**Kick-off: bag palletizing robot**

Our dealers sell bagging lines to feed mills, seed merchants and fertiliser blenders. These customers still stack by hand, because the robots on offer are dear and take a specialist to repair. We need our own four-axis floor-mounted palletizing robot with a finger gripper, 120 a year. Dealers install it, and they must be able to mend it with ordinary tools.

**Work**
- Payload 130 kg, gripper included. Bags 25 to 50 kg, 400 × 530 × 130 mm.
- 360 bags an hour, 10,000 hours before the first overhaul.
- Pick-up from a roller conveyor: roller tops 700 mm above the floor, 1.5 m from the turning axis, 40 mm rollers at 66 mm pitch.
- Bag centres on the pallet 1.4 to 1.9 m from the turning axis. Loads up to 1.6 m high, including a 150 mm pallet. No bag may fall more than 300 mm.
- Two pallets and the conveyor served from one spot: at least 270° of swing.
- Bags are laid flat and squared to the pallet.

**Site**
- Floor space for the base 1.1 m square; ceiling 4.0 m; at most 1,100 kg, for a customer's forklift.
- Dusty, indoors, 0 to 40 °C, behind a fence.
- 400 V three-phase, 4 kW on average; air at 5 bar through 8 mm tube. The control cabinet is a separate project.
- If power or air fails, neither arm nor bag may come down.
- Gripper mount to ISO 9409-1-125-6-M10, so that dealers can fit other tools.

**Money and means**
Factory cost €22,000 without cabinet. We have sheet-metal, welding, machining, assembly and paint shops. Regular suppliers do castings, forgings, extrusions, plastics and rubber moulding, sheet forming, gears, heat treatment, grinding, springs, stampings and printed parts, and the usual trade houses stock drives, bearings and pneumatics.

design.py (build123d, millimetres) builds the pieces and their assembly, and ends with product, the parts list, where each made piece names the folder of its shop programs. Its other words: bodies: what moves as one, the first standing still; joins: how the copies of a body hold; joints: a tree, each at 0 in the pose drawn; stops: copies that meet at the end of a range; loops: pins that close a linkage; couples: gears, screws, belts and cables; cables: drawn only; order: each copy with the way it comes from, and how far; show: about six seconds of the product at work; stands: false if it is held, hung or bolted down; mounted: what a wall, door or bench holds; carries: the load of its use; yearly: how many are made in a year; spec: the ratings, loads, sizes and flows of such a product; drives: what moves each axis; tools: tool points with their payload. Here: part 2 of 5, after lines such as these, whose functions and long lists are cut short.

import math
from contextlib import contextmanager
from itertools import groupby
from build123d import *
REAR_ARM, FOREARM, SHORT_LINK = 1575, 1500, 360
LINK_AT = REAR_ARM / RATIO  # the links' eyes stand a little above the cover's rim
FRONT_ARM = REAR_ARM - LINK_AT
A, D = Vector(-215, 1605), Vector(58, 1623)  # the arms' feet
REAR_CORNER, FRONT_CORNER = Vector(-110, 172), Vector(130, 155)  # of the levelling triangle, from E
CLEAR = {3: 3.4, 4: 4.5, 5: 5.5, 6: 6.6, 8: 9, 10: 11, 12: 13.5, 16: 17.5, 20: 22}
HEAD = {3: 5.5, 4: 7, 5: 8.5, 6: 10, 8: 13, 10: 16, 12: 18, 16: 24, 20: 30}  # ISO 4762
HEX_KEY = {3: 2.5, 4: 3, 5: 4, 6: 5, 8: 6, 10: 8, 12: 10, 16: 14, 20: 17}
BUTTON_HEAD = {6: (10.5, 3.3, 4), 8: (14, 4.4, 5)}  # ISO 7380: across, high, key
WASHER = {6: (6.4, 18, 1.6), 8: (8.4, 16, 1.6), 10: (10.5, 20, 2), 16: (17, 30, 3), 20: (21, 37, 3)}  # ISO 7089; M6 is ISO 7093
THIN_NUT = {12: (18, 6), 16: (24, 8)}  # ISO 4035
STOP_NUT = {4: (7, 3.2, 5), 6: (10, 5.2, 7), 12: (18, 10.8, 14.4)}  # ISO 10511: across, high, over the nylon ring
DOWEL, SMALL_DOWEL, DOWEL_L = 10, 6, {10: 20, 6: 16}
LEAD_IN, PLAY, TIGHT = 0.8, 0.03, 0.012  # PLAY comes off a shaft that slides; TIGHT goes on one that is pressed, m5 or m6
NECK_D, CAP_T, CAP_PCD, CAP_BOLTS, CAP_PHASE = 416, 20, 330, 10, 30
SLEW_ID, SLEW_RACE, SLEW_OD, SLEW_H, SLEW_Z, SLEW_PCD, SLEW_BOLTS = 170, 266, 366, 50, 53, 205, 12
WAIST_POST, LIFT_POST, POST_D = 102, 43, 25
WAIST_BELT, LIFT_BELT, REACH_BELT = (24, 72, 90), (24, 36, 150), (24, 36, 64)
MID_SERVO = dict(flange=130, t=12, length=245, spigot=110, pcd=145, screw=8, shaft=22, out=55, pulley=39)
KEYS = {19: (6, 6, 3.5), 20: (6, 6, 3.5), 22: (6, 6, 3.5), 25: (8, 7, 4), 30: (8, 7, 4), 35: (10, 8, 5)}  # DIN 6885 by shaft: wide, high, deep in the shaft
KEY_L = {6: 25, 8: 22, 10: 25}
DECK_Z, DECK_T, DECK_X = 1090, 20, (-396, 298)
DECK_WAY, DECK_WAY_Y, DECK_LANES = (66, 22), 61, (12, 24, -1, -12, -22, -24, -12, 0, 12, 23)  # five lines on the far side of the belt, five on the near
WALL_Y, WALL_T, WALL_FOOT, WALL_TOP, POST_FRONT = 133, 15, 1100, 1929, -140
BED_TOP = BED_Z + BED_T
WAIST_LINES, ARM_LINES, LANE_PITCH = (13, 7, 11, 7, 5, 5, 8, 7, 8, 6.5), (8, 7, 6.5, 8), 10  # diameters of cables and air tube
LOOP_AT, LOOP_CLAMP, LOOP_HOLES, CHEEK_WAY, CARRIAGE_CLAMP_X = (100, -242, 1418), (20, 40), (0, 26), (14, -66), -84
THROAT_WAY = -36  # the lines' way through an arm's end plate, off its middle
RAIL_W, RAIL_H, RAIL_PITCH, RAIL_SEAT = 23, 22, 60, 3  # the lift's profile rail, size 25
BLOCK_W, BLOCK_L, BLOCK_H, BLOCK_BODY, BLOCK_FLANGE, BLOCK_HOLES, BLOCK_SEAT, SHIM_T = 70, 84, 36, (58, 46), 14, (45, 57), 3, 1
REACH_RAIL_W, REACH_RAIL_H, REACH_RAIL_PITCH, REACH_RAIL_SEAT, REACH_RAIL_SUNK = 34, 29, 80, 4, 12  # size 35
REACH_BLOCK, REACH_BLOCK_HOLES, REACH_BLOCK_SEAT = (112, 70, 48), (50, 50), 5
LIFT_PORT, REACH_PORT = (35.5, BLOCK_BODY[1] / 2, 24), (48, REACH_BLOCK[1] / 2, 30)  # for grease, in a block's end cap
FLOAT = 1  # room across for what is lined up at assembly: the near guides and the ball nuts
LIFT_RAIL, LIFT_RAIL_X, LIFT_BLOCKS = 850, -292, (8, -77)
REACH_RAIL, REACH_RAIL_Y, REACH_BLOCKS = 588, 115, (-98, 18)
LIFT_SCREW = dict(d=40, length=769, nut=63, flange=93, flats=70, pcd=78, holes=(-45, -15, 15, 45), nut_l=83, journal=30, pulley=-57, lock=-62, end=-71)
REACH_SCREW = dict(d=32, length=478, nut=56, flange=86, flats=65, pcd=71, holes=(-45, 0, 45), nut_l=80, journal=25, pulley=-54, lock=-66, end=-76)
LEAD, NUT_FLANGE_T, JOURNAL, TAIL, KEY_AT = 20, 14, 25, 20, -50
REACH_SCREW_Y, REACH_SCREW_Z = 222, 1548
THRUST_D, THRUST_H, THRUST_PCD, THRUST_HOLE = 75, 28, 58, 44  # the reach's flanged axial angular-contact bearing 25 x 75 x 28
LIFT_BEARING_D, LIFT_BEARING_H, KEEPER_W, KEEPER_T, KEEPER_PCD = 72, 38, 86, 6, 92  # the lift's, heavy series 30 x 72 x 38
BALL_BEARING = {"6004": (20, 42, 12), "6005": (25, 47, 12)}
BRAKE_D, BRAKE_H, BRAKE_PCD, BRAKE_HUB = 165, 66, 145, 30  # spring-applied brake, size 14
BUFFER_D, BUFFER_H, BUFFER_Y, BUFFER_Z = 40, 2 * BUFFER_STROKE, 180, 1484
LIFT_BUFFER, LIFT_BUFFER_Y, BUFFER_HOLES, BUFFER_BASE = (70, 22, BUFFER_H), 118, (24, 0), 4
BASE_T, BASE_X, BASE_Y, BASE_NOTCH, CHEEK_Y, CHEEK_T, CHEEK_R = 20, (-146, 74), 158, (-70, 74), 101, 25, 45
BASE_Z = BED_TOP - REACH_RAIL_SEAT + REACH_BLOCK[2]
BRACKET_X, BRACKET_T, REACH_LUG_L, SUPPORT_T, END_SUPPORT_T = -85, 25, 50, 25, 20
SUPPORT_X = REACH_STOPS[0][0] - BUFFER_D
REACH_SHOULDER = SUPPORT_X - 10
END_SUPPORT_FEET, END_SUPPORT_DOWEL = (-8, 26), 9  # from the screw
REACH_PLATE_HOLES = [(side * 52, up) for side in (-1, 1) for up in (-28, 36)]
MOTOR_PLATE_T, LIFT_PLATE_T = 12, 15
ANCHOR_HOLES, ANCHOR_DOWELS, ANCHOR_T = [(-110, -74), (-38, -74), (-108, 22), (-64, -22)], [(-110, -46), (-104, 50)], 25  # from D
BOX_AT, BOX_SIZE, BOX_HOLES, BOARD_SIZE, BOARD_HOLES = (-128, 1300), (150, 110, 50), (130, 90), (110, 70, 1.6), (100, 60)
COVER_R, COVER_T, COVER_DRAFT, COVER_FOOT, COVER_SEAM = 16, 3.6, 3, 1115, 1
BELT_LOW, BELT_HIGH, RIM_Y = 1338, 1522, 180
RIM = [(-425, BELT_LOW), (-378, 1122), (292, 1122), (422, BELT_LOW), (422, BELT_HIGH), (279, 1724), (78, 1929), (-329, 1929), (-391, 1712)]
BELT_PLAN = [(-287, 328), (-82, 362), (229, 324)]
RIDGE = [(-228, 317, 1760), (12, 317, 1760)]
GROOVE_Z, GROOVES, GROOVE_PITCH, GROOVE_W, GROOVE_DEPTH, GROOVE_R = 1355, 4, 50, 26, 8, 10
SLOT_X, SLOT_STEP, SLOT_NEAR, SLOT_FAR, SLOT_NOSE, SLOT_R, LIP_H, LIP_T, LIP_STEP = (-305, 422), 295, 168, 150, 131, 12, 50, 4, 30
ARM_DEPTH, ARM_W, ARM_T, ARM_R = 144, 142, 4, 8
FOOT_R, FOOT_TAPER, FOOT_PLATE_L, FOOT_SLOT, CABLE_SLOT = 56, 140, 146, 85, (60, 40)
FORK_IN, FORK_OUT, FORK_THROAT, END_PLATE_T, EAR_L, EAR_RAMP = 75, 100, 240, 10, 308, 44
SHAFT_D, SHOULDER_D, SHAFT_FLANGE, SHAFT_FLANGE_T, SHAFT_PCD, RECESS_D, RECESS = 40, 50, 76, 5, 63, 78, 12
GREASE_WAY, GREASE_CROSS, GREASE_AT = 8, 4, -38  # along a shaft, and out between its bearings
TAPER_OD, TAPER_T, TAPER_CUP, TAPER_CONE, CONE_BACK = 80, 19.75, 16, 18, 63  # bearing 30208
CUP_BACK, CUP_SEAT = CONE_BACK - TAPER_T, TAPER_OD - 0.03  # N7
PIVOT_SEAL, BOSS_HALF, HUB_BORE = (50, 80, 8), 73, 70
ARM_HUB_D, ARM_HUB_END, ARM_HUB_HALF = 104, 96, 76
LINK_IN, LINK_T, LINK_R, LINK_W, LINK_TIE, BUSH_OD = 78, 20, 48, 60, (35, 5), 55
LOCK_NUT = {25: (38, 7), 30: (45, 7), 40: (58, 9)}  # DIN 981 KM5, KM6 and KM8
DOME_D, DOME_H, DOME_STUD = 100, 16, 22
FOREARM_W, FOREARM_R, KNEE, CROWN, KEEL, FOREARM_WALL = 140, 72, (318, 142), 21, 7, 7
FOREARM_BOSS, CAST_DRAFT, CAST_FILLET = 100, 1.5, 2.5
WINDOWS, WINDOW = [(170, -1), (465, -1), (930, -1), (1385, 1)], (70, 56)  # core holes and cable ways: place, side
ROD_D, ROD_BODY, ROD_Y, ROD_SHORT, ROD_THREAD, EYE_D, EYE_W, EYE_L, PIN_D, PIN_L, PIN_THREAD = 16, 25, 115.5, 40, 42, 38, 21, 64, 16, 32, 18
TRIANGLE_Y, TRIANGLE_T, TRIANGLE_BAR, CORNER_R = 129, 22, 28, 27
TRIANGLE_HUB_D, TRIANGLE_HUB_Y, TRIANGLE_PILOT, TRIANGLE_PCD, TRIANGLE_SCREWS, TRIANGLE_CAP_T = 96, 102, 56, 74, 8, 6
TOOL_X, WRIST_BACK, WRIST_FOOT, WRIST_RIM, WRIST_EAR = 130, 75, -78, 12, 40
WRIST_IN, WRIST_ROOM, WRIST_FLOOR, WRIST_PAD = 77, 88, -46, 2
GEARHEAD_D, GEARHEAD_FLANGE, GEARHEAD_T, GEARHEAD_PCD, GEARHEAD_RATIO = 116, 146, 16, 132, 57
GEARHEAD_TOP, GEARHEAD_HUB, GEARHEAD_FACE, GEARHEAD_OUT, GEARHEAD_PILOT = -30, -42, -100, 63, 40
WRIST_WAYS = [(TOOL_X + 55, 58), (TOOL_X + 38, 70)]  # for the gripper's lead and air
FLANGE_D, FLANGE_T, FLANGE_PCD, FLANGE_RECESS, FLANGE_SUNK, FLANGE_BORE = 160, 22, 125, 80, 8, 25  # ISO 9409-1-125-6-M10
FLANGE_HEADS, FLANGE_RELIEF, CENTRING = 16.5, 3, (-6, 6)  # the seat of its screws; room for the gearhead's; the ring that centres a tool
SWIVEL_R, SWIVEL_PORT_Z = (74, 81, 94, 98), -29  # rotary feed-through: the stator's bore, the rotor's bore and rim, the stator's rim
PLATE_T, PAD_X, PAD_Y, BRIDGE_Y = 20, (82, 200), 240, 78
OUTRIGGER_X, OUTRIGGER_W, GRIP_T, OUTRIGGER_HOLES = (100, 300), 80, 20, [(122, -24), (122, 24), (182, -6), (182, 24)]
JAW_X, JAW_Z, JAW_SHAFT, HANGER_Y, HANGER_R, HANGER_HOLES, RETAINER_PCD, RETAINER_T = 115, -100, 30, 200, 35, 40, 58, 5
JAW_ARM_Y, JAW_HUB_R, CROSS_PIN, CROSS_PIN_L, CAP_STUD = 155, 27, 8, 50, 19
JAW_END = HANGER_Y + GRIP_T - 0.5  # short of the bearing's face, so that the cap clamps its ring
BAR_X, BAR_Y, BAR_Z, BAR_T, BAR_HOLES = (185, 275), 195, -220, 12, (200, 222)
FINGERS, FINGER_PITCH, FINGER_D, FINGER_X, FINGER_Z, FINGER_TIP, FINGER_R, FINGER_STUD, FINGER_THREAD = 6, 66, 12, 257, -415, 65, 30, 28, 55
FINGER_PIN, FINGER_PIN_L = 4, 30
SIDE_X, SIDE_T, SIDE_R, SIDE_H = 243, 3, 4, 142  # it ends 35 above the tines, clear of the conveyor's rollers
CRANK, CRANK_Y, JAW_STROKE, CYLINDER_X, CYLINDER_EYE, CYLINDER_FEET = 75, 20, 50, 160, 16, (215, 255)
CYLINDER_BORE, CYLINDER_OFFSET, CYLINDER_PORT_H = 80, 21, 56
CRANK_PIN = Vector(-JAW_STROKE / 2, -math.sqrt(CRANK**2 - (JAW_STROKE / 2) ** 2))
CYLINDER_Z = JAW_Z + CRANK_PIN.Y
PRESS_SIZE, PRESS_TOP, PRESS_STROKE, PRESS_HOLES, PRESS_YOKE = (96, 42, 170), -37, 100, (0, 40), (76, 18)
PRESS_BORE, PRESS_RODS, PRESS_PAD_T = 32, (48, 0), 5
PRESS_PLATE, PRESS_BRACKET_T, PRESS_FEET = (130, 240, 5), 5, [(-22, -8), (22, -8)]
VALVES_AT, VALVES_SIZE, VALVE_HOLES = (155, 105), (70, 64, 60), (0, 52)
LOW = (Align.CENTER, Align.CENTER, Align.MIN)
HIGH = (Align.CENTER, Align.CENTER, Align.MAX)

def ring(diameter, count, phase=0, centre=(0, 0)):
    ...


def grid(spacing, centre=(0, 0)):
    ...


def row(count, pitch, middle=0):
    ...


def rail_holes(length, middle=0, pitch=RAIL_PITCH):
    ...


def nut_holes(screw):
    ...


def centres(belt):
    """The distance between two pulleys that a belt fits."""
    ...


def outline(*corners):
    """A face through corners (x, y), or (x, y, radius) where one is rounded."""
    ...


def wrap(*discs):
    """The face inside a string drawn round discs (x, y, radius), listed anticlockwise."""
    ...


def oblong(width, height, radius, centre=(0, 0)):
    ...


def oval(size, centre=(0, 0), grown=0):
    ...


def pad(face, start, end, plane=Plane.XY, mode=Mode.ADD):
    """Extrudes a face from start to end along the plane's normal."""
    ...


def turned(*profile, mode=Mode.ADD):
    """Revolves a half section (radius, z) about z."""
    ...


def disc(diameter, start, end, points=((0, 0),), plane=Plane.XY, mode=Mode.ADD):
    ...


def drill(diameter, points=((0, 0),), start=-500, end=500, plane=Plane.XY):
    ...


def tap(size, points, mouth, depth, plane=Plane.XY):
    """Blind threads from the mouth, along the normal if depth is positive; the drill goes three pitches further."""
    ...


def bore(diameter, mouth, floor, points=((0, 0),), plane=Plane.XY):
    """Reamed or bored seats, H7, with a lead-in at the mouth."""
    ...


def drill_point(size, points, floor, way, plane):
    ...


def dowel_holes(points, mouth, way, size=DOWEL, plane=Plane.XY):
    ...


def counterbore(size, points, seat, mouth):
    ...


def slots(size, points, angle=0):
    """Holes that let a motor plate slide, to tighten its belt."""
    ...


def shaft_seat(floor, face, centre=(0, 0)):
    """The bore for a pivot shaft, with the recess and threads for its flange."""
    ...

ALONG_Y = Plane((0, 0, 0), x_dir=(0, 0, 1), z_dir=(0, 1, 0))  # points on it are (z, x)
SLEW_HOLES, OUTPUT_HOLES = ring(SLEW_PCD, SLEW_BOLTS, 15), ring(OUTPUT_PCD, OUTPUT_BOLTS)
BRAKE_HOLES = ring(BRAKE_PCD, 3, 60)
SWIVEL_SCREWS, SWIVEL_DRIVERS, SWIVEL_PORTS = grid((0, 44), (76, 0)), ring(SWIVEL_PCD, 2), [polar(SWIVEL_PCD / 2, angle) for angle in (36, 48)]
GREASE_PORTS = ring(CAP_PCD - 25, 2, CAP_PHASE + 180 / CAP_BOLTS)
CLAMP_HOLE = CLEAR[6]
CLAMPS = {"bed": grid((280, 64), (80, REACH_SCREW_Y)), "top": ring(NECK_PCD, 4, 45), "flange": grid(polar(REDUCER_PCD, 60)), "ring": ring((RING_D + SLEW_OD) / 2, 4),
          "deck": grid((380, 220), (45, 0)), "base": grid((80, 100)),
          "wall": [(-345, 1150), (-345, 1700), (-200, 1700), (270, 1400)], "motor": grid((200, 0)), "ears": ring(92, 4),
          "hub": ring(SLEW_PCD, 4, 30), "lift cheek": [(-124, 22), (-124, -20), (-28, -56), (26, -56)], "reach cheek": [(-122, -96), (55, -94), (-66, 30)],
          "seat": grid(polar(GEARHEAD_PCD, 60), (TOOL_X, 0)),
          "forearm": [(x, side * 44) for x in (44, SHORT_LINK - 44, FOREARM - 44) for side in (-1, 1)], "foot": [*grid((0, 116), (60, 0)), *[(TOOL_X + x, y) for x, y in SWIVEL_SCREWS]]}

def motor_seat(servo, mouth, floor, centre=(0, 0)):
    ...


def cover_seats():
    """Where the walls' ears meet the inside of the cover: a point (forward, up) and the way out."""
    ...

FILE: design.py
def make_nut_bracket():
    cheek, edge, ledge = CHEEK_Y + CHEEK_T - REACH_SCREW_Y, BASE_Y - REACH_SCREW_Y, BASE_Z + BASE_T - REACH_SCREW_Z
    toe = BUFFER_Z - BUFFER_D / 2 - 2 - REACH_SCREW_Z
    with BuildPart() as bracket:  # its toe meets the far buffers
        pad(outline((cheek, ledge), (edge, ledge), (edge, toe, 4), (-18, toe, 10), (40, -34, 20), (40, 46, 20), (cheek, 46)), 0, BRACKET_T)
        bore(REACH_SCREW["nut"] + FLOAT, BRACKET_T, 0)
        drill(8, nut_holes(REACH_SCREW))
    return bracket.part


def make_screw_support():
    foot, side = BED_TOP - REACH_SCREW_Z, WALL_Y + WALL_T - REACH_SCREW_Y
    with BuildPart() as support:  # welded into the corner of bed and wall
        pad(outline((side, foot), (64, foot), (64, 50, 10), (side, 50)), 0, SUPPORT_T)
        drill(THRUST_HOLE)
        bore(THRUST_D, 0, REACH_SHOULDER - SUPPORT_X + SUPPORT_T)
        drill(6, ring(THRUST_PCD, 4, 45))
        drill(8, REACH_PLATE_HOLES)
    return support.part


def make_end_support():
    foot = BED_TOP - REACH_SCREW_Z
    with BuildPart() as support:  # it only steadies the screw's tail: no thrust or buffer bears on it
        pad(outline((-19, foot), (37, foot), (28, 28, 24), (-28, 28, 24), (-28, -24, 10), (-19, -36, 10)), 0, END_SUPPORT_T)
        bore(BALL_BEARING["6004"][1], END_SUPPORT_T, 0)
        tap(8, [(END_SUPPORT_T / 2, y) for y in END_SUPPORT_FEET], foot, 17, ALONG_Y)
        dowel_holes([(END_SUPPORT_T / 2, END_SUPPORT_DOWEL)], foot, 1, SMALL_DOWEL, ALONG_Y)
    return support.part


def make_reach_motor_plate():
    top, gap = centres(REACH_BELT), THRUST_D / 2 + 3
    with BuildPart() as plate:
        pad(outline((-68, -46, 8), (68, -46, 8), (68, top + 68, 8), (-68, top + 68, 8)), 0, MOTOR_PLATE_T)
        pad(wrap((0, -50, gap), (0, 3, gap)), 0, MOTOR_PLATE_T, mode=Mode.SUBTRACT)
        motor_seat(MID_SERVO, MOTOR_PLATE_T, 0, (0, top))
        slots(8, REACH_PLATE_HOLES, 90)
    return plate.part


# ======== Cover
def cover_body(grown):
    """The near half of the cover's form, grown from its core, with the grooves round its belt."""
    past = 2 * COVER_R
    rim = outline(*RIM, (RIM[0][0], BELT_HIGH))
    mouth = offset(rim, (RIM_Y + past) * math.tan(math.radians(COVER_DRAFT)), kind=Kind.INTERSECTION, mode=Mode.PRIVATE)
    corners = [(v.X, -RIM_Y, v.Y) for v in rim.vertices()] + [(v.X, past, v.Y) for v in mouth.vertices()]
    corners += [(x, -y, z) for x, y in BELT_PLAN for z in (BELT_LOW, BELT_HIGH)] + [(x, -y, z) for x, y, z in RIDGE]
    box = mouth.bounding_box()
    plan = outline((box.min.X, past), (RIM[0][0], -RIM_Y), *[(x, -y) for x, y in BELT_PLAN], (RIM[3][0], -RIM_Y), (box.max.X, past))
    slope = GROOVE_DEPTH / (GROOVE_W / 2)
    root = COVER_R - GROOVE_DEPTH - (COVER_R - grown) * math.hypot(1, slope)
    reach = (grown + 1 - root) / slope
    lips, floor = (plan.wire().offset_2d(amount) for amount in (grown + 1, root))
    with BuildPart() as groove:
        Box(1200, 1200, 2 * reach)
        add(Solid.make_loft([Pos(0, 0, -reach) * lips, floor, Pos(0, 0, reach) * lips], ruled=True), mode=Mode.SUBTRACT)
    levels, inset = [GROOVE_Z + k * GROOVE_PITCH for k in range(GROOVES)], COVER_R - grown
    with BuildPart() as body:
        ConvexPolyhedron(corners)
        offset(amount=grown)
        with Locations(*[(0, 0, z) for z in levels]):
            add(groove.part, mode=Mode.SUBTRACT)
        for off, radius in ((0, GROOVE_R + inset), ((grown - root) / slope, GROOVE_R - inset)):
            fillet([edge for edge in body.edges() for z in levels if all(abs(abs(v.Z - z) - off) < 0.01 for v in edge.vertices()) and edge.bounding_box().size.Z < 1], radius)
    return body.part


def cover_screw_places(side):
    """The seats of a cover's screws, square to its drafted outer face."""
    lean = math.radians(COVER_DRAFT)
    return [Plane((seat.X, side * (WALL_Y + WALL_T / 2), seat.Y), z_dir=(way.X, side * math.tan(lean), way.Y)).offset(COVER_T + WALL_T / 2 * math.sin(lean))
            for seat, way in cover_seats()]


NEAR_SLOT = [(SLOT_X[0], -SLOT_NEAR, SLOT_R), (SLOT_STEP, -SLOT_NEAR, SLOT_R), (SLOT_STEP + 14, -SLOT_NOSE, 4), (SLOT_X[1], -SLOT_NOSE, SLOT_R)]
FAR_SLOT = [(x, -SLOT_FAR, SLOT_R) for x in SLOT_X]


def slot_outline(slot):
    """The slot for the arms, which runs through a cover's top and down its front, seen from above."""
    return outline((SLOT_X[0], 25), *slot, (SLOT_X[1], 25))


def cover(slot):
    outer, inner = cover_body(COVER_R), cover_body(COVER_R - COVER_T)
    with BuildPart() as shell:
        add(outer)
        add(inner, mode=Mode.SUBTRACT)
        split(bisect_by=Plane.XZ.offset(COVER_SEAM / 2))
        split(bisect_by=Plane.XY.offset(COVER_FOOT))
        pad(slot_outline(slot), BELT_HIGH + 6, 2000, mode=Mode.SUBTRACT)
        for place in cover_screw_places(-1):
            drill(CLEAR[6], start=-10, end=10, plane=place)
    return shell.part


def make_near_cover():
    return cover(NEAR_SLOT)


def make_far_cover():
    near = cover(FAR_SLOT)
    with BuildPart() as shell:
        add(near)
        mirror(about=Plane.XZ, mode=Mode.REPLACE)
    return shell.part


def slot_lip(edge, end, sunk=0):
    """The strip that hangs from the side of the slot and stiffens it; sunk, the bead along its lower edge."""
    grown = COVER_R + (RIM_Y - edge) * math.tan(math.radians(COVER_DRAFT))
    rim = outline(*RIM, (RIM[0][0], BELT_HIGH)).wire()
    with BuildPart() as lip:
        pad(Face(rim.offset_2d(grown - sunk)), 0, LIP_T)
        pad(Face(rim.offset_2d(grown - LIP_H)), 0, LIP_T, mode=Mode.SUBTRACT)
        pad(outline((A.X - 25, BELT_HIGH + 45), (end, BELT_HIGH + 45), (end, 2000), (A.X - 25, 2000)), 0, LIP_T, mode=Mode.INTERSECT)
    return lip.part


def make_near_lip(sunk=0):
    return slot_lip(SLOT_NEAR, RIM[5][0], sunk)


def make_far_lip(sunk=0):
    return slot_lip(SLOT_FAR, RIM[4][0] - 2 * SLOT_R, sunk)


def make_near_bead():
    return make_near_lip(LIP_STEP)


def make_far_bead():
    return make_far_lip(LIP_STEP)


# ======== Arms
def channel_web():
    """The flat, tapered foot of a channel, with a relief beside each bend."""
    return wrap((0, 0, FOOT_R), (FOOT_TAPER - ARM_T, -ARM_DEPTH / 2, 0), (FOOT_TAPER - ARM_T, ARM_DEPTH / 2, 0))


def channel(length, hubs):
    """Half of an arm's box: it runs along x from the foot's pivot, and its seams lie in z = 0."""
    h, w, bend = ARM_DEPTH / 2, ARM_W / 2, ARM_R + ARM_T
    with BuildPart() as half:
        pad(outline((-h, 0), (ARM_T - h, 0), (ARM_T - h, w - ARM_T, ARM_R), (h - ARM_T, w - ARM_T, ARM_R), (h - ARM_T, 0), (h, 0), (h, w, bend), (-h, w, bend)),
            FOOT_TAPER, length - FORK_THROAT - END_PLATE_T, Plane.YZ)
        pad(channel_web(), w - ARM_T, w)
        with Locations((FOOT_TAPER - ARM_T / 2, 0, w)):
            Box(ARM_T, ARM_DEPTH - 2 * bend - ARM_T, ARM_T, align=HIGH)
        drill(ARM_HUB_END + 0.4, [(x, 0) for x in hubs])
    return half.part


def make_rear_channel():
    return channel(REAR_ARM, (0, LINK_AT))


def make_front_channel():
    return channel(FRONT_ARM, (0,))


def make_foot_plate():
    with BuildPart() as plate:
        Box(FOOT_PLATE_L, ARM_W - 2 * ARM_T, ARM_T, align=(Align.MIN, Align.CENTER, Align.MIN))
        pad(oblong(*CABLE_SLOT[::-1], 12, (FOOT_SLOT, 0)), 0, ARM_T, mode=Mode.SUBTRACT)
    return plate.part


def make_end_plate():
    with BuildPart() as plate:
        pad(oblong(ARM_DEPTH, ARM_W, 3), 0, END_PLATE_T)
        pad(oblong(*CABLE_SLOT[::-1], 12, (THROAT_WAY, 0)), 0, END_PLATE_T, mode=Mode.SUBTRACT)
    return plate.part


def make_fork_ear():
    r, root = ARM_DEPTH / 2, ARM_W / 2
    with BuildPart() as ear:
        pad(wrap((0, 0, r), (-EAR_L, r, 0), (-EAR_L, -r, 0)), root, FORK_OUT)
        pad(outline((-FORK_THROAT, 0), (r, 0), (r, FORK_IN), (-FORK_THROAT, FORK_IN)), -r, r, Plane.XZ, Mode.SUBTRACT)  # room for the forearm
        pad(outline((-EAR_L, root + 4), (EAR_RAMP - EAR_L, FORK_OUT), (-EAR_L, FORK_OUT)), -r, r, Plane.XZ, Mode.SUBTRACT)
        shaft_seat(FORK_OUT - RECESS, FORK_OUT)
    return ear.part


def make_arm_hub():
    shoulder, end, r = ARM_W / 2 - ARM_T, ARM_HUB_HALF, CUP_SEAT / 2
    half = [(ARM_HUB_D / 2, shoulder), (ARM_HUB_END / 2, shoulder), (ARM_HUB_END / 2, end - 1), (ARM_HUB_END / 2 - 1, end), (r + 0.6, end), (r, end - 1.5),
            (r, CUP_BACK), (HUB_BORE / 2, CUP_BACK)]
    with BuildPart() as hub:
        turned(*half, *[(radius, -z) for radius, z in half[::-1]])
    return hub.part


def make_short_link():
    with BuildPart() as link:  # B at the origin, D along x
        Box(SHORT_LINK, LINK_W, LINK_T, align=(Align.MIN, Align.CENTER, Align.MIN))
        disc(2 * LINK_R, 0, LINK_T, [(0, 0), (SHORT_LINK, 0)])
        fillet([edge for edge in link.edges().filter_by(Axis.Z) if abs(edge.center().Y) > 1], 30)
        shaft_seat(FORK_OUT - RECESS - LINK_IN, LINK_T)
        bore(BUSH_OD, LINK_T, 0, [(SHORT_LINK, 0)])
    return link.part


def make_link_tie():
    outside, thickness = LINK_TIE
    with BuildPart() as tie:
        disc(outside, -LINK_IN, LINK_IN)
        drill(outside - 2 * thickness)
        drill(CLEAR[3], start=0, plane=Plane.YZ)  # vent for welding
    return tie.part


def forearm_body(inset=0):
    """The forearm's outside, or with an inset its room: C at the origin, F along x, parted in z = 0."""
    def profile(crown, keel, z):
        r, drop = FOREARM_R - inset - (crown + keel) / 2, (keel - crown) / 2
        return Pos(0, 0, z) * wrap((0, drop, r), (FOREARM, drop, r), (KNEE[0], KNEE[1] - 200, 200 - inset - crown))
    side = FOREARM_W / 2 - inset
    edge = FOREARM_W / 2 - CROWN - 0.4 * inset
    lean = edge * math.tan(math.radians(CAST_DRAFT))
    crown = CROWN - 0.6 * inset
    with BuildPart() as body:
        loft([profile(crown, KEEL, -side), profile(lean, lean, -edge), profile(0, 0, 0), profile(lean, lean, edge), profile(crown, KEEL, side)], ruled=True)
    return body.part


FOREARM_PIVOTS = [(0, 0), (SHORT_LINK, 0), (FOREARM, 0)]


def forearm_core(reach=120):
    room = forearm_body(FOREARM_WALL)
    with BuildPart() as core:
        add(room)
        fillet(core.faces().filter_by(Plane.XY).edges(), CAST_FILLET)
        with Locations((FOREARM / 2, 0)):  # both noses are solid round their bosses
            Box(FOREARM - 50, 400, 400, mode=Mode.INTERSECT)
        drill(FOREARM_BOSS - 4, FOREARM_PIVOTS)
        for x, side in WINDOWS:
            pad(oblong(*WINDOW[::-1], 20, (0, x)), 0, side * reach, ALONG_Y)
    return core.part


def make_forearm():
    body, core = forearm_body(), forearm_core()
    with BuildPart() as arm:
        add(body)
        disc(FOREARM_BOSS, -BOSS_HALF, BOSS_HALF, FOREARM_PIVOTS)
        add(core, mode=Mode.SUBTRACT)
        drill(HUB_BORE, FOREARM_PIVOTS)
        drill(CLAMP_HOLE, CLAMPS["forearm"])
        for side in (-1, 1):
            bore(CUP_SEAT, side * BOSS_HALF, side * CUP_BACK, FOREARM_PIVOTS)
    return arm.part


def shaft_profile(half, journal=False):
    """The outside of a pivot shaft as (radius, z), from its flange to its threaded end; half is the fork's half width."""
    seat, r, big = half - RECESS, SHAFT_D / 2, (SHOULDER_D - PLAY) / 2
    back, end = -seat - SHAFT_FLANGE_T, half - 1
    profile = [(SHAFT_FLANGE / 2, back), (SHAFT_FLANGE / 2, -seat), (big, -seat), (big, -CONE_BACK - 2), (big - 0.8, -CONE_BACK), (r, -CONE_BACK),
               (r, seat - 5), (r - 1.2, seat - 5), (r - 1.2, seat - 1), (r, seat - 1), (r, end - 1), (r - 1, end)]  # M40 x 1.5 beyond the relief
    if journal:  # for the triangle's bearings and their circlip, DIN 471
        j = (JOURNAL + TIGHT) / 2
        profile += [(16, end), (16, TRIANGLE_Y - 24), (j, TRIANGLE_Y - 24), (j, TRIANGLE_Y), (11.95, TRIANGLE_Y), (11.95, TRIANGLE_Y + 1.3), (j, TRIANGLE_Y + 1.3),
                    (j, TRIANGLE_Y + 4), (j - 1, TRIANGLE_Y + 5)]
    return profile


def shaft(profile):
    with BuildPart() as part:
        turned((0, profile[0][1]), *profile, (0, profile[-1][1]))
        drill(CLEAR[6], ring(SHAFT_PCD, 4, 45))
        tap(12, [(0, 0)], profile[0][1], DOME_STUD + 2)  # for a domed cap or a puller
        tap(12, [(0, 0)], profile[-1][1], -DOME_STUD - 2)
        drill(GREASE_WAY, end=GREASE_AT + GREASE_CROSS)
        drill(GREASE_CROSS, [(0, GREASE_AT)], plane=Plane.YZ)
    return part.part


def make_pivot_shaft():
    return shaft(shaft_profile(FORK_OUT))


def make_elbow_shaft():
    return shaft(shaft_profile(FORK_OUT, journal=True))


def make_carriage_shaft():
    return shaft(shaft_profile(CHEEK_Y + CHEEK_T))


def sleeve(half):
    r, length = (SHOULDER_D - PLAY) / 2, half - RECESS + 1 - CONE_BACK
    with BuildPart() as part:
        turned((SHAFT_D / 2 + 0.02, 0), (r - 0.8, 0), (r, 2), (r, length), (SHAFT_D / 2 + 0.02, length))
    return part.part


def make_pivot_sleeve():
    return sleeve(FORK_OUT)


def make_carriage_sleeve():
    return sleeve(CHEEK_Y + CHEEK_T)


DOME_R = ((DOME_D / 2) ** 2 + (DOME_H - 2) ** 2) / (2 * (DOME_H - 2))


def make_domed_cap():
    with BuildPart() as cap:
        with BuildSketch(Plane.XZ):
            with BuildLine():  # the stud is M12, with a relief
                Polyline((0, DOME_H), (0, -DOME_STUD), (4.8, -DOME_STUD), (6, 1.2 - DOME_STUD), (6, -4), (4.7, -4), (4.7, 0), (DOME_D / 2, 0), (DOME_D / 2, 2))
                RadiusArc((DOME_D / 2, 2), (0, DOME_H), -DOME_R)
            make_face()
        revolve(axis=Axis.Z)
    return cap.part


# ======== Levelling linkage
def pin_seat(points, face, depth):
    """A reamed seat for a rod pin's shoulder, with the thread behind it."""
    bore(PIN_D, face, face + depth, points)
    drill(12, points, face, face + math.copysign(40, depth))


TRIANGLE_CORNERS = [(FRONT_CORNER.X, FRONT_CORNER.Y), (REAR_CORNER.X, REAR_CORNER.Y)]
TRIANGLE_HOLES = ring(TRIANGLE_PCD, TRIANGLE_SCREWS, 40)


def make_triangle():
    corners = [(0, 0), *TRIANGLE_CORNERS]
    with BuildPart() as triangle:
        for p, q in zip(corners, corners[1:] + corners[:1]):
            pad(wrap((*p, TRIANGLE_BAR / 2), (*q, TRIANGLE_BAR / 2)), 0, TRIANGLE_T)
        disc(TRIANGLE_HUB_D, 0, TRIANGLE_T)
        disc(2 * CORNER_R, 0, TRIANGLE_T, TRIANGLE_CORNERS)
        bore(TRIANGLE_PILOT, 0, TRIANGLE_T)
        drill(CLEAR[8], TRIANGLE_HOLES)
        pin_seat(TRIANGLE_CORNERS, 0, PIN_L - EYE_W - WASHER[16][2] + 1)
    return triangle.part


def make_triangle_hub():
    length, seat, pilot = TRIANGLE_Y - TRIANGLE_HUB_Y, BALL_BEARING["6005"][1] / 2, (TRIANGLE_PILOT - PLAY) / 2
    with BuildPart() as hub:
        turned((21, 0), (TRIANGLE_HUB_D / 2, 0), (TRIANGLE_HUB_D / 2, length), (pilot, length), (pilot, length + 5), (pilot - 1, length + 6),
               (seat + 1, length + 6), (seat, length + 5), (seat, length - 24), (21, length - 24))
        drill(8, TRIANGLE_HOLES)
    return hub.part


def make_triangle_cap():
    r, spigot = TRIANGLE_HUB_D / 2, BALL_BEARING["6005"][1] / 2 - 0.1
    with BuildPart() as cap:  # its spigot holds the bearings' outer rings
        turned((0, -10), (20.5, -10), (20.5, -TRIANGLE_T), (spigot - 0.5, -TRIANGLE_T), (spigot, 0.5 - TRIANGLE_T), (spigot, 0), (r, 0),
               (r, TRIANGLE_CAP_T - 2), (r - 2, TRIANGLE_CAP_T), (0, TRIANGLE_CAP_T))
        drill(CLEAR[8], TRIANGLE_HOLES)
    return cap.part


def rod(span):
    length, r, big = span - 2 * ROD_SHORT, ROD_D / 2, ROD_BODY / 2
    half = [(r - 1, 0), (r, 1), (r, ROD_THREAD), (big - 1, ROD_THREAD), (big, ROD_THREAD + 1)]
    with BuildPart() as bar:  # both ends are M16; the thick middle keeps it from buckling
        turned((0, 0), *half, *[(radius, length - z) for radius, z in half[::-1]], (0, length))
    return bar.part


def make_rear_rod():
    return rod(FRONT_ARM)


def make_front_rod():
    return rod(FOREARM - SHORT_LINK)


def make_anchor_post():
    top = (REAR_CORNER.X, REAR_CORNER.Y)
    with BuildPart() as anchor:
        pad(wrap((*ANCHOR_HOLES[0], 16), (*ANCHOR_HOLES[1], 16), (*top, 21)), 0, ANCHOR_T)
        drill(CLEAR[12], ANCHOR_HOLES)
        dowel_holes(ANCHOR_DOWELS, 0, 1)  # the two alone bear the levelling moment, 1 kN m in a hard stop, with 10 kN each
        drill(6, grid(LOOP_HOLES, (CARRIAGE_CLAMP_X, CHEEK_WAY[1])))
        pin_seat([top], 0, PIN_L - EYE_W + 1)
    return anchor.part


# ======== Wrist: x forward, y across, z up, F at the origin
def wrist_plan(radius, back):
    return wrap((TOOL_X, 0, radius), (back, radius, 0), (back, -radius, 0))


def wrist_body(stock=0):
    """The housing's outside, with stock on the rod's boss; it is parted in y = 0."""
    def view(inset):
        foot, front = WRIST_FOOT - 4, TOOL_X + side + 6 - inset
        return wrap((0, 0, WRIST_BACK - inset), (10, foot + 30, 30 - inset), (front, foot + inset, 0), (front, WRIST_RIM - 0.2 * inset, 0),
                    (FRONT_CORNER.X - 8, FRONT_CORNER.Y + 3, WRIST_EAR - inset))
    side = FORK_OUT - WRIST_PAD
    edge = view(side * math.tan(math.radians(CAST_DRAFT)))
    with BuildPart() as body:
        loft([Plane.XZ.offset(-side) * edge, Plane.XZ * view(0), Plane.XZ.offset(side) * edge], ruled=True)
        pad(wrist_plan(side, -100), -200, 300, mode=Mode.INTERSECT)
        disc(DOME_D + 6, -FORK_OUT, FORK_OUT, plane=Plane.XZ)
        disc(28, 0, ROD_Y - EYE_W / 2 + stock, [(FRONT_CORNER.X, FRONT_CORNER.Y)], Plane.XZ)
    return body.part


def wrist_room():
    """The room for the forearm's nose and the motor."""
    with BuildPart() as room:
        pad(wrist_plan(WRIST_IN, -150), WRIST_FLOOR, 260)
        disc(2 * WRIST_ROOM, WRIST_FLOOR, 115, [(TOOL_X, 0)])
        fillet(room.edges().group_by(Axis.Z)[0], CAST_FILLET)
        pad(wrap((0, 72, 40), (WRIST_IN - 20, 130, 20), (WRIST_IN, 260, 0), (-WRIST_IN, 260, 0), (20 - WRIST_IN, 130, 20)), TOOL_X, TOOL_X + 130, Plane.YZ)
        pad(wrap((0, 0, FOREARM_R + 4), (-150, 0, 0), (-150, -130, 0), (-10, -130, 0)), -WRIST_IN, WRIST_IN, Plane.XZ)
        pad(outline((-100, -130), (40, -130), (40, 0), (-100, 0)), -WRIST_IN, WRIST_IN, Plane.XZ)
    return room.part


def make_wrist_housing():
    body, room = wrist_body(), wrist_room()
    rod_at, rod_face = [(FRONT_CORNER.X, FRONT_CORNER.Y)], ROD_Y - EYE_W / 2
    with BuildPart() as housing:
        add(body)
        add(room, mode=Mode.SUBTRACT)
        drill(2 * SWIVEL_R[3] + 2, [(TOOL_X, 0)], end=WRIST_FOOT)
        bore(GEARHEAD_D, WRIST_FOOT, 0, [(TOOL_X, 0)])
        tap(6, ring(GEARHEAD_PCD, 6, 30, (TOOL_X, 0)), WRIST_FOOT, 16)
        drill(10.5, WRIST_WAYS, end=0)
        drill(CLEAR[6], [(TOOL_X, GEARHEAD_HUB)], -FORK_OUT, 0, Plane.XZ)  # a key frees the motor's shaft through here
        for side in (-1, 1):
            bore(SHOULDER_D, side * (FORK_OUT - RECESS), 0, plane=Plane.XZ)
            drill(RECESS_D, start=side * (FORK_OUT - RECESS), end=side * FORK_OUT, plane=Plane.XZ)
        drill(6, ring(SHAFT_PCD, 4, 45), -FORK_OUT, 0, Plane.XZ)
        bore(PIN_D, rod_face, rod_face - (PIN_L - EYE_W + 1), rod_at, Plane.XZ)
        drill(12, rod_at, 0, rod_face, Plane.XZ)
        drill(CLAMP_HOLE, CLAMPS["ears"], plane=Plane.XZ)
        drill(CLAMP_HOLE, CLAMPS["foot"] + CLAMPS["seat"], end=0)
    return housing.part


FLANGE_DOWEL = (FLANGE_PCD / 2, 0)


def make_tool_flange():
    pilot, back, recess = (GEARHEAD_PILOT - PLAY) / 2, FLANGE_T - FLANGE_RELIEF, FLANGE_RECESS / 2
    with BuildPart() as flange:  # the tool's face is z = 0
        turned((0, FLANGE_SUNK), (recess, FLANGE_SUNK), (recess, LEAD_IN), (recess + LEAD_IN, 0), (FLANGE_D / 2 - 1, 0), (FLANGE_D / 2, 1), (FLANGE_D / 2, back),
               (52, back), (52 - FLANGE_RELIEF, FLANGE_T), (pilot, FLANGE_T), (pilot, FLANGE_T + 3), (pilot - 1, FLANGE_T + 4), (0, FLANGE_T + 4))
        drill(FLANGE_BORE)
        counterbore(8, ring(GEARHEAD_OUT, 6), FLANGE_HEADS, 0)
        drill(10, ring(FLANGE_PCD, 6, 30))
        dowel_holes([FLANGE_DOWEL], 0, 1)
    return flange.part


def make_centring_ring():
    (low, high), tight, slip = CENTRING, FLANGE_RECESS / 2 + 0.035, (FLANGE_RECESS - PLAY) / 2
    with BuildPart() as spigot:  # pressed into the gripper's plate, s6; it slides into the tool flange
        turned((32, low), (tight - LEAD_IN, low), (tight, low + LEAD_IN), (tight, -0.5), (slip, 0), (slip, high - LEAD_IN), (slip - LEAD_IN, high), (32, high))
    return spigot.part


# ======== Gripper; upright pieces are drawn as (x, z) of the right-hand jaw
def half_turned(points):
    return points + [(-x, -y) for x, y in points]


HANGER_SCREWS = [point for centre in grid((2 * JAW_X, 2 * HANGER_Y + GRIP_T)) for point in grid((HANGER_HOLES, 0), centre)]
BAR_SCREWS = [(x, side * (JAW_ARM_Y + GRIP_T / 2)) for x in BAR_HOLES for side in (-1, 1)]
FINGER_PLACES = [(FINGER_X, y) for y in row(FINGERS, FINGER_PITCH)]


def make_gripper_plate():
    quarter = [(PAD_X[1], PAD_Y, 4), (PAD_X[0], PAD_Y, 4), (PAD_X[0], BRIDGE_Y, 11)]
    with BuildPart() as plate:
        corners = quarter + [(-x, y, r) for x, y, r in quarter[::-1]]
        pad(outline(*corners, *[(-x, -y, r) for x, y, r in corners]), -PLATE_T, 0)
        drill(CLEAR[10], ring(FLANGE_PCD, 6, 30))
        drill(FLANGE_BORE)
        bore(FLANGE_RECESS, 0, CENTRING[0])
        dowel_holes([FLANGE_DOWEL], 0, -1)
        drill(CLEAR[12], SWIVEL_PORTS)
        drill(CLEAR[5], SWIVEL_DRIVERS)
        drill(CLEAR[8], HANGER_SCREWS)
        drill(15, HANGER_SCREWS, -9, 0)
        drill(8, half_turned(OUTRIGGER_HOLES))
        drill(6, PRESS_FEET)
        drill(5, grid(VALVE_HOLES, VALVES_AT))
    return plate.part


CYLINDER_SCREWS = [(x, -CRANK_Y - GRIP_T / 2) for x in CYLINDER_FEET]


def make_outrigger():
    with BuildPart() as bar:
        pad(oblong(OUTRIGGER_X[1] - OUTRIGGER_X[0], OUTRIGGER_W, 4, (sum(OUTRIGGER_X) / 2, 0)), 0, GRIP_T)
        drill(CLEAR[8], OUTRIGGER_HOLES + CYLINDER_SCREWS)
        drill(15, CYLINDER_SCREWS, GRIP_T - 9, GRIP_T)
    return bar.part


def make_cylinder_hanger():
    top = -PLATE_T - GRIP_T
    with BuildPart() as hanger:
        pad(outline((CYLINDER_X - 17, top), (CYLINDER_X - 17, CYLINDER_Z - 17, 14), (CYLINDER_X + 15, CYLINDER_Z - 17, 14), (CYLINDER_FEET[0], top - 32, 20),
                    (CYLINDER_FEET[1] + 14, top - 28, 6), (CYLINDER_FEET[1] + 14, top)), 0, GRIP_T)
        drill(10, [(CYLINDER_X, CYLINDER_Z)])
        tap(8, [(GRIP_T / 2, x) for x in CYLINDER_FEET], top, -16, ALONG_Y)
    return hanger.part


def make_shaft_hanger():
    top = -PLATE_T - JAW_Z
    _, outer, width = BALL_BEARING["6005"]
    with BuildPart() as hanger:
        pad(wrap((0, 0, HANGER_R), (HANGER_R - 4, top, 0), (4 - HANGER_R, top, 0)), 0, GRIP_T)
        drill(outer - 6)
        bore(outer, GRIP_T, GRIP_T - width)
        drill(4, ring(RETAINER_PCD, 3, 30))
        tap(8, grid((0, HANGER_HOLES), (GRIP_T / 2, 0)), top, -21, ALONG_Y)
    return hanger.part


def make_bearing_retainer():
    with BuildPart() as retainer:
        disc(2 * HANGER_R + 2, 0, RETAINER_T)
        drill(41)
        drill(CLEAR[4], ring(RETAINER_PCD, 3, 30))
    return retainer.part


def make_jaw_shaft():
    r, j, shoulder = (JAW_SHAFT - PLAY) / 2, (JOURNAL + TIGHT) / 2, HANGER_Y + GRIP_T - BALL_BEARING["6005"][2]
    half = [(r, shoulder - 0.5), (r - 0.5, shoulder), (j, shoulder), (j, JAW_END - 1), (j - 1, JAW_END), (0, JAW_END)]
    with BuildPart() as bar:
        turned(*half, *[(radius, -z) for radius, z in half[::-1]])
        for side in (-1, 1):
            tap(12, [(0, 0)], side * JAW_END, -side * (CAP_STUD + 2))
        drill(CROSS_PIN, grid((2 * JAW_ARM_Y + GRIP_T, 0)), plane=ALONG_Y)
        drill(CROSS_PIN, [(0, CRANK_Y + GRIP_T / 2)], plane=Plane.YZ)
    return bar.part


def make_shaft_cap():
    with BuildPart() as cap:  # screwed in by its M12 stud, it bears on the bearing's inner ring
        turned((0, -CAP_STUD), (4.8, -CAP_STUD), (6, 1.2 - CAP_STUD), (6, -4), (4.7, -4), (4.7, 0), (16, 0), (18, 2), (18, 17), (15, 20), (0, 20))
        drill(CLEAR[4], [(0, 10)], plane=Plane.YZ)  # for a tommy bar
    return cap.part


def make_jaw_arm():
    foot, inner, outer = BAR_Z - JAW_Z, BAR_HOLES[0] - 12 - JAW_X, BAR_HOLES[1] + 20 - JAW_X
    with BuildPart() as arm:
        pad(outline((0, JAW_HUB_R), (0, -JAW_HUB_R), (inner, -JAW_HUB_R, 25), (inner, foot), (outer, foot), (outer, -45, 70), (inner + 8, JAW_HUB_R, 45)), 0, GRIP_T)
        disc(2 * JAW_HUB_R, 0, GRIP_T)
        bore(JAW_SHAFT, GRIP_T, 0)
        drill(CROSS_PIN, [(GRIP_T / 2, 0)], plane=ALONG_Y)
        tap(8, [(GRIP_T / 2, x - JAW_X) for x in BAR_HOLES], foot, 18, ALONG_Y)
    return arm.part


def make_crank():
    with BuildPart() as crank:
        pad(wrap((0, 0, JAW_HUB_R), (CRANK_PIN.X, CRANK_PIN.Y, 15)), 0, GRIP_T)
        bore(JAW_SHAFT, GRIP_T, 0)
        drill(10, [(CRANK_PIN.X, CRANK_PIN.Y)])
        drill(CROSS_PIN, [(0, GRIP_T / 2)], plane=Plane.YZ)
    return crank.part

def make_eye_bush():
    length, r = CYLINDER_OFFSET + CYLINDER_EYE, (PIN_D - PLAY) / 2
    with BuildPart() as part:  # a screw clamps it, and a cylinder's eye swings on it
        turned((0, 0), (POST_D / 2, 0), (POST_D / 2, CYLINDER_OFFSET), (r, CYLINDER_OFFSET), (r, length - 0.5), (r - 0.5, length), (0, length))
        drill(CLEAR[10])
    return part.part


def make_finger_bar():
    pins, floor = [(y, BAR_T / 2) for _, y in FINGER_PLACES], BAR_X[1] - FINGER_PIN_L - 1
    with BuildPart() as bar:
        pad(oblong(BAR_X[1] - BAR_X[0], 2 * BAR_Y, 4, (sum(BAR_X) / 2, 0)), 0, BAR_T)
        drill(CLEAR[8], BAR_SCREWS)
        drill(FINGER_D + 0.5, FINGER_PLACES)
        drill(FINGER_PIN, pins, floor, plane=Plane.YZ)
        drill_point(FINGER_PIN, pins, floor, -1, Plane.YZ)
    return bar.part


def make_finger():
    drop = FINGER_Z - BAR_Z
    with BuildPart() as finger:  # the bar's top is z = 0; the upper end is M12, and a cross pin keeps it from turning
        with BuildLine(Plane.XZ) as path:
            FilletPolyline((0, FINGER_STUD), (0, drop), (FINGER_TIP - FINGER_X, drop), radius=FINGER_R)
        with BuildSketch(Plane.XY.offset(FINGER_STUD)):
            Circle(FINGER_D / 2)
        sweep(path=path.line)
        chamfer([edge for face in finger.faces().filter_by(GeomType.PLANE) for edge in face.edges()], 1)
        drill(FINGER_PIN, [(0, -BAR_T / 2)], plane=Plane.YZ)
    return finger.part


def angle_section(flange, leg, t, r):
    """A bent angle with its outer corner at the origin, the flange toward -x and the leg toward -y."""
    return outline((-flange, 0), (-flange, -t), (-t, -t, r), (-t, -leg), (0, -leg), (0, 0, r + t))


def make_side_plate():
    with BuildPart() as plate:
        pad(angle_section(SIDE_X - BAR_X[0], SIDE_H, SIDE_T, SIDE_R), 5 - BAR_Y, BAR_Y - 5, Plane.XZ)
        drill(CLEAR[8], [(x - SIDE_X, y) for x, y in BAR_SCREWS])
    return plate.part


PRESS_BACK = PRESS_SIZE[1] / 2 + PRESS_BRACKET_T
PRESS_MIDDLE = PRESS_TOP - PRESS_SIZE[2] / 2
PRESS_ANGLE = (48, 150, 70)  # the bracket's flange, leg and width


def make_press_bracket():
    flange, leg, width = PRESS_ANGLE
    with BuildPart() as bracket:
        pad(angle_section(flange, leg, PRESS_BRACKET_T, PRESS_BRACKET_T), -width / 2, width / 2, Plane.XZ)
        drill(CLEAR[6], [(y - PRESS_BACK, x) for x, y in PRESS_FEET])
        drill(CLEAR[6], grid(PRESS_HOLES, (0, PRESS_MIDDLE + PLATE_T)), plane=Plane.YZ)
    return bracket.part


def make_press_plate():
    with BuildPart() as plate:
        pad(oblong(*PRESS_PLATE[:2], 25), 0, PRESS_PLATE[2])
        drill(CLEAR[6], grid(PRESS_YOKE))
    return plate.part


def make_press_pad():
    with BuildPart() as sheet:  # pressed on with 800 N, it keeps a bag of 50 kg from sliding in the fastest swing
        pad(oblong(*PRESS_PLATE[:2], 25), 0, PRESS_PAD_T)
        drill(13, grid(PRESS_YOKE))
    return sheet.part


def make_interface_board():
    with BuildPart() as board:
        Box(*BOARD_SIZE, align=LOW)
        drill(3.2, grid(BOARD_HOLES))
    return board.part


# ======== Standard parts
def hexagon(across):
    return outline(*ring(across / math.cos(math.pi / 6), 6))


def make_cap_screw(size, length):
    r, head = size / 2, HEAD[size] / 2
    with BuildPart() as screw:
        turned((0, -length), (r - 0.5, -length), (r, 0.5 - length), (r, 0), (head, 0), (head, 0.9 * size), (head - 0.1 * size, size), (0, size))
        pad(hexagon(HEX_KEY[size]), 0.45 * size, size, mode=Mode.SUBTRACT)
    return screw.part


def make_button_screw(size, length):
    r, (across, high, key) = size / 2, BUTTON_HEAD[size]
    with BuildPart() as screw:
        turned((0, -length), (r - 0.5, -length), (r, 0.5 - length), (r, 0), (across / 2, 0), (across / 2, high, 0.8 * high), (0, high))
        pad(hexagon(key), 0.4 * high, high, mode=Mode.SUBTRACT)
    return screw.part


def make_set_screw(size, length):
    with BuildPart() as screw:
        turned((0, -length), (size / 2 - 0.6, -length), (size / 2, 0.6 - length), (size / 2, 0), (0, 0))
        pad(hexagon(size / 2), -3, 0, mode=Mode.SUBTRACT)
    return screw.part


def bush(inside, outside, length):
    with BuildPart() as part:
        disc(outside, 0, length)
        drill(inside)
    return part.part


def make_washer(size):
    return bush(*WASHER[size])


def make_thin_nut(size):
    across, high = THIN_NUT[size]
    with BuildPart() as nut:
        pad(hexagon(across), 0, high)
        drill(size)
    return nut.part


def make_stop_nut(size):
    across, high, top = STOP_NUT[size]
    with BuildPart() as nut:
        pad(hexagon(across), 0, high)
        turned((0, high), (0.47 * across, high), (0.4 * across, top), (0, top))
        drill(size)
    return nut.part


def make_dowel(size):
    with BuildPart() as pin:
        disc(size + TIGHT, 0, DOWEL_L[size])
        chamfer(pin.edges().filter_by(GeomType.CIRCLE), size / 10)
    return pin.part


def make_spring_pin(size, length):
    with BuildPart() as pin:  # as it sits; it is 0.5 larger when free
        disc(size, -length / 2, length / 2)
        chamfer(pin.edges().filter_by(GeomType.CIRCLE), size / 10)
        drill(0.6 * size)
        with Locations((0, size / 2)):
            Box(size / 8, size, length, mode=Mode.SUBTRACT)
    return pin.part


def make_recess_plug():
    r, skirt = RECESS_D / 2, 4.5
    with BuildPart() as plug:
        turned((0, 1.2), (r - 1.5, 1.2), (r - 1.5, -skirt), (r - 0.5, -skirt), (r + 0.2, 1 - skirt), (r + 0.2, 0), (r + 5, 0), (r + 5, 2.4, 2), (0, 2.4))
    return plug.part


def make_rod_pin():
    with BuildPart() as screw:
        disc(22, 0, 2.5)
        disc(PIN_D - PLAY, -PIN_L, 0)
        disc(12, -PIN_L - PIN_THREAD, 0)
        chamfer(screw.edges().group_by(Axis.Z)[0], 1)
        pad(hexagon(8), -2.5, 2.5, mode=Mode.SUBTRACT)
    return screw.part


def make_lock_nut(size):
    outside, high = LOCK_NUT[size]
    with BuildPart() as nut:
        turned((size / 2, 0), (outside / 2 - 3, 0), (outside / 2, 2), (outside / 2, high), (size / 2, high))
        with PolarLocations(outside / 2, 4):
            Box(5, 6, 3 * high, mode=Mode.SUBTRACT)
    return nut.part


def make_circlip(groove):
    with BuildPart() as clip:
        disc(groove + 4.8, 0, 1.2, [(0, 0.6)])
        disc(5, 0, 1.2, grid((8.4, 0), (0, -groove / 2 - 1)))
        drill(groove)
        drill(2, grid((8.4, 0), (0, -groove / 2 - 1.4)))
        with Locations((0, -groove / 2)):
            Box(4, groove, 3, mode=Mode.SUBTRACT)
    return clip.part


def key_outline(shaft_d):
    wide = KEYS[shaft_d][0]
    return oval((KEY_L[wide], wide))


def key_plane(shaft_d, z):
    return Plane((shaft_d / 2 - KEYS[shaft_d][2], 0, z), x_dir=(0, 0, 1), z_dir=(1, 0, 0))


def keyway(shaft_d, start):
    wide, high, deep = KEYS[shaft_d]
    with Locations((0, 0, start)):
        Box(shaft_d / 2 + high - deep + 0.3, wide, 100, align=(Align.MIN, Align.CENTER, Align.MIN), mode=Mode.SUBTRACT)


def make_key(shaft_d):
    with BuildPart() as key:
        pad(key_outline(shaft_d), 0, KEYS[shaft_d][1])
    return key.part


def make_buffer():
    with BuildPart() as buffer:
        turned((0, -12), (4, -12), (4, 0), (BUFFER_D / 2, 0), (BUFFER_D / 2, BUFFER_H, 3), (0, BUFFER_H))
    return buffer.part


def make_block_buffer(size):
    with BuildPart() as buffer:  # its screws bear on the steel back
        pad(oblong(*size[:2], 2), 0, size[2])
        counterbore(6, grid(BUFFER_HOLES), BUFFER_BASE, size[2])
    return buffer.part


def make_grommet(opening):
    with BuildPart() as grommet:
        pad(oblong(WINDOW[0] + 8, WINDOW[1] + 8, 24), 0, 2)
        pad(oblong(*WINDOW, 20), -FOREARM_WALL - 2, 0)
        pad(oblong(WINDOW[0] + 4, WINDOW[1] + 4, 22), -FOREARM_WALL - 4, -FOREARM_WALL - 2)  # its bead springs out behind the cast wall
        pad(oblong(WINDOW[0] - 8, WINDOW[1] - 8, 16), -FOREARM_WALL - 4, -FOREARM_WALL if opening else 0, mode=Mode.SUBTRACT)
        for line, lane in zip(ARM_LINES, LANES) if opening else ():
            drill(line, [(0, lane)])
    return grommet.part


def make_slot_grommet():
    long, wide = CABLE_SLOT
    with BuildPart() as grommet:
        pad(oblong(wide + 8, long + 8, 16), 0, 2)
        pad(oblong(wide + 0.4, long + 0.4, 12.2), -END_PLATE_T, 0)
        for line, lane in zip(ARM_LINES, LANES):
            drill(line, [(0, lane)])
    return grommet.part


def make_deck_grommet():
    with BuildPart() as grommet:
        pad(oval(DECK_WAY, grown=3), 0, 3)
        pad(oval(DECK_WAY, grown=0.2), -DECK_T, 0)
        pad(oval(DECK_WAY, grown=-1.5), -DECK_T, 3, mode=Mode.SUBTRACT)
    return grommet.part


# ======== Bearings, seals and guides
def make_inner_ring(size):
    inside, _, width = BALL_BEARING[size]
    return bush(inside, inside + 7, width)


def make_outer_ring(size):
    inside, outside, width = BALL_BEARING[size]
    return bush(inside + 7.1, outside, width)


def make_taper_cup():
    with BuildPart() as cup:
        turned((32.4, 0), (TAPER_OD / 2, 0, 1.5), (TAPER_OD / 2, TAPER_CUP), (36.4, TAPER_CUP))
    return cup.part


def make_taper_cone():
    front = TAPER_T - TAPER_CONE
    with BuildPart() as cone:  # the row of rollers is one band
        turned((SHAFT_D / 2, front), (25, front), (25, 3.6), (32.85, 2), (36.1, 15), (29, 16.6), (29, TAPER_T), (SHAFT_D / 2, TAPER_T, 1.5))
    return cone.part


def make_lip_seal(inside, outside, width):
    r, out = inside / 2, outside / 2 + 0.15
    with BuildPart() as seal:  # the air side is z = 0
        turned((r + 2, 0), (out, 0), (out, width - 1), (out - 0.5, width), (out - 3, width), (out - 3, 0.3 * width), (r + 3.5, 0.3 * width),
               (r + 3.5, 0.95 * width), (r + 2, 0.95 * width), (r - 0.2, 0.72 * width))
    return seal.part


def make_link_bush():
    return bush(SHOULDER_D + PLAY, BUSH_OD + 0.06, LINK_T)


def make_rod_end():
    with BuildPart() as eye:
        disc(EYE_D, -7.5, 7.5, plane=Plane.XZ)
        turned((0, -16), (7, -16), (10.5, -30), (10.5, -EYE_L), (0, -EYE_L))
        pad(hexagon(22), -EYE_L, 8 - EYE_L)
        drill(ROD_D, end=28 - EYE_L)
        Sphere(14.32, mode=Mode.SUBTRACT)
    return eye.part


def make_rod_end_ball():
    with BuildPart() as ball:
        Sphere(14.29)
        Box(EYE_D, EYE_W, EYE_D, mode=Mode.INTERSECT)
        drill(PIN_D, plane=Plane.XZ)
    return ball.part


def race(radius, middle, size):
    """The V of a row of crossed rollers or balls, from below."""
    return [(radius, middle - size), (radius + size, middle), (radius, middle + size)]


def make_slewing_outer():
    r, outside = SLEW_RACE / 2 + 0.05, SLEW_OD / 2 - 0.1
    with BuildPart() as outer:
        turned((r, 0), *race(r, SLEW_H / 2, 14), (r, SLEW_H), (outside, SLEW_H), (outside, 0, 2))
        drill(CLEAR[16], ring(CAP_PCD, CAP_BOLTS, CAP_PHASE))
        for x, y in GREASE_PORTS:
            drill(4, [(x, y)], SLEW_H / 2 - 4)
            drill(3, start=0, end=math.hypot(x, y), plane=Plane((0, 0, SLEW_H / 2), z_dir=(x, y, 0)))
    return outer.part


def make_slewing_inner():
    r = SLEW_RACE / 2
    with BuildPart() as inner:
        turned((r, 0), *race(r, SLEW_H / 2, 14), (r, SLEW_H), (SLEW_ID / 2, SLEW_H, 2), (SLEW_ID / 2, 0))
        drill(12, SLEW_HOLES)
    return inner.part


def make_thrust_outer():
    with BuildPart() as outer:
        turned((19.05, 0), *race(19.05, 8, 4), *race(19.05, 20, 4), (19.05, THRUST_H), (THRUST_D / 2, THRUST_H), (THRUST_D / 2, 0, 1))
        drill(CLEAR[6], ring(THRUST_PCD, 4, 45))
    return outer.part


def make_thrust_inner():
    with BuildPart() as inner:
        turned((19, 0), *race(19, 8, 4), *race(19, 20, 4), (19, THRUST_H), (JOURNAL / 2, THRUST_H), (JOURNAL / 2, 0))
    return inner.part


def lift_races(radius):
    return [(radius, 0), *race(radius, 10, 6), *race(radius, LIFT_BEARING_H - 10, 6), (radius, LIFT_BEARING_H)]


def make_lift_bearing_outer():
    with BuildPart() as outer:
        turned(*lift_races(23.55), (LIFT_BEARING_D / 2, LIFT_BEARING_H, 0.6), (LIFT_BEARING_D / 2, 0))
    return outer.part


def make_lift_bearing_inner():
    with BuildPart() as inner:
        turned(*lift_races(23.5), (LIFT_SCREW["journal"] / 2, LIFT_BEARING_H), (LIFT_SCREW["journal"] / 2, 0))
    return inner.part


def rail_section(wide, high, play=0):
    w = wide / 2 + play
    half = [(w, 0), (w, high - 12), (w - 3, high - 9), (w - 3, high - 7), (w, high - 4), (w, high + play)]
    return outline(*half, *[(-y, z) for y, z in half[::-1]])


def grease_ports(port):
    x, y, z = port
    for side in (-1, 1):
        drill(6, [(x, z)], side * y, side * (y - 7), Plane.XZ)


def make_lift_rail():
    with BuildPart() as rail:
        pad(rail_section(RAIL_W, RAIL_H), -LIFT_RAIL / 2, LIFT_RAIL / 2, Plane.YZ)
        drill(6, [(x, 0) for x in rail_holes(LIFT_RAIL)], 0, 14)
    return rail.part


def make_lift_block():
    with BuildPart() as block:
        with Locations((0, 0, 5.5)):
            Box(BLOCK_L, BLOCK_BODY[1], BLOCK_H - 6.5, align=LOW)
        with Locations((0, 0, BLOCK_H)):
            Box(BLOCK_BODY[0], BLOCK_W, BLOCK_FLANGE, align=HIGH)
        pad(rail_section(RAIL_W, RAIL_H, PLAY), -BLOCK_L, BLOCK_L, Plane.YZ, Mode.SUBTRACT)
        drill(CLEAR[6], grid(BLOCK_HOLES))
        grease_ports(LIFT_PORT)
    return block.part


REACH_RAIL_HOLES = [(x, 0) for x in rail_holes(REACH_RAIL, pitch=REACH_RAIL_PITCH)]


def make_reach_rail():
    with BuildPart() as rail:
        pad(rail_section(REACH_RAIL_W, REACH_RAIL_H), -REACH_RAIL / 2, REACH_RAIL / 2, Plane.YZ)
        counterbore(8, REACH_RAIL_HOLES, REACH_RAIL_H - REACH_RAIL_SUNK, REACH_RAIL_H)
    return rail.part


def make_reach_block():
    long, wide, high = REACH_BLOCK
    with BuildPart() as block:
        with Locations((0, 0, 7.5)):
            Box(long, wide, high - 8.5, align=LOW)
            Box(80, wide, high - 7.5, align=LOW)
        pad(rail_section(REACH_RAIL_W, REACH_RAIL_H, PLAY), -long, long, Plane.YZ, Mode.SUBTRACT)
        drill(8, grid(REACH_BLOCK_HOLES), high - 12)
        grease_ports(REACH_PORT)
    return block.part


# ======== Drives
BRAKE_SEAT = LIFT_SCREW["end"]


def make_ball_screw(screw):
    r, top, j, t = screw["d"] / 2, screw["length"], screw["journal"] / 2, (TAIL + TIGHT) / 2
    with BuildPart() as spindle:  # the fixed bearing's shoulder is z = 0
        turned((0, screw["end"]), (j - 1, screw["end"]), (j, screw["end"] + 1), (j, 0), (r - 1, 0), (r, 1), (r, top - 4), (13, top), (t, top), (t, top + 12),
               (9.5, top + 12), (9.5, top + 13.3), (t, top + 13.3), (t, top + 16), (0, top + 16))
        pad(key_outline(screw["journal"]), 0, 10, key_plane(screw["journal"], KEY_AT), Mode.SUBTRACT)
        if screw is LIFT_SCREW:  # a stub for the brake's hub and its circlip
            s, end = (TAIL - PLAY) / 2, BRAKE_SEAT - BRAKE_HUB
            turned((0, BRAKE_SEAT), (s, BRAKE_SEAT), (s, end), (9.5, end), (9.5, end - 1.3), (s, end - 1.3), (s, end - 4), (0, end - 4))
            pad(key_outline(TAIL), 0, 10, key_plane(TAIL, BRAKE_SEAT - BRAKE_HUB / 2), Mode.SUBTRACT)
    return spindle.part


def make_lift_brake():
    with BuildPart() as brake:  # it hangs under z = 0
        turned((30, 0), (BRAKE_D / 2, 0), (BRAKE_D / 2, -BRAKE_H, 2), (26, -BRAKE_H), (26, -11.8), (65, -11.8), (65, -1.5), (30, -1.5))
        drill(8, BRAKE_HOLES, -18)
    return brake.part
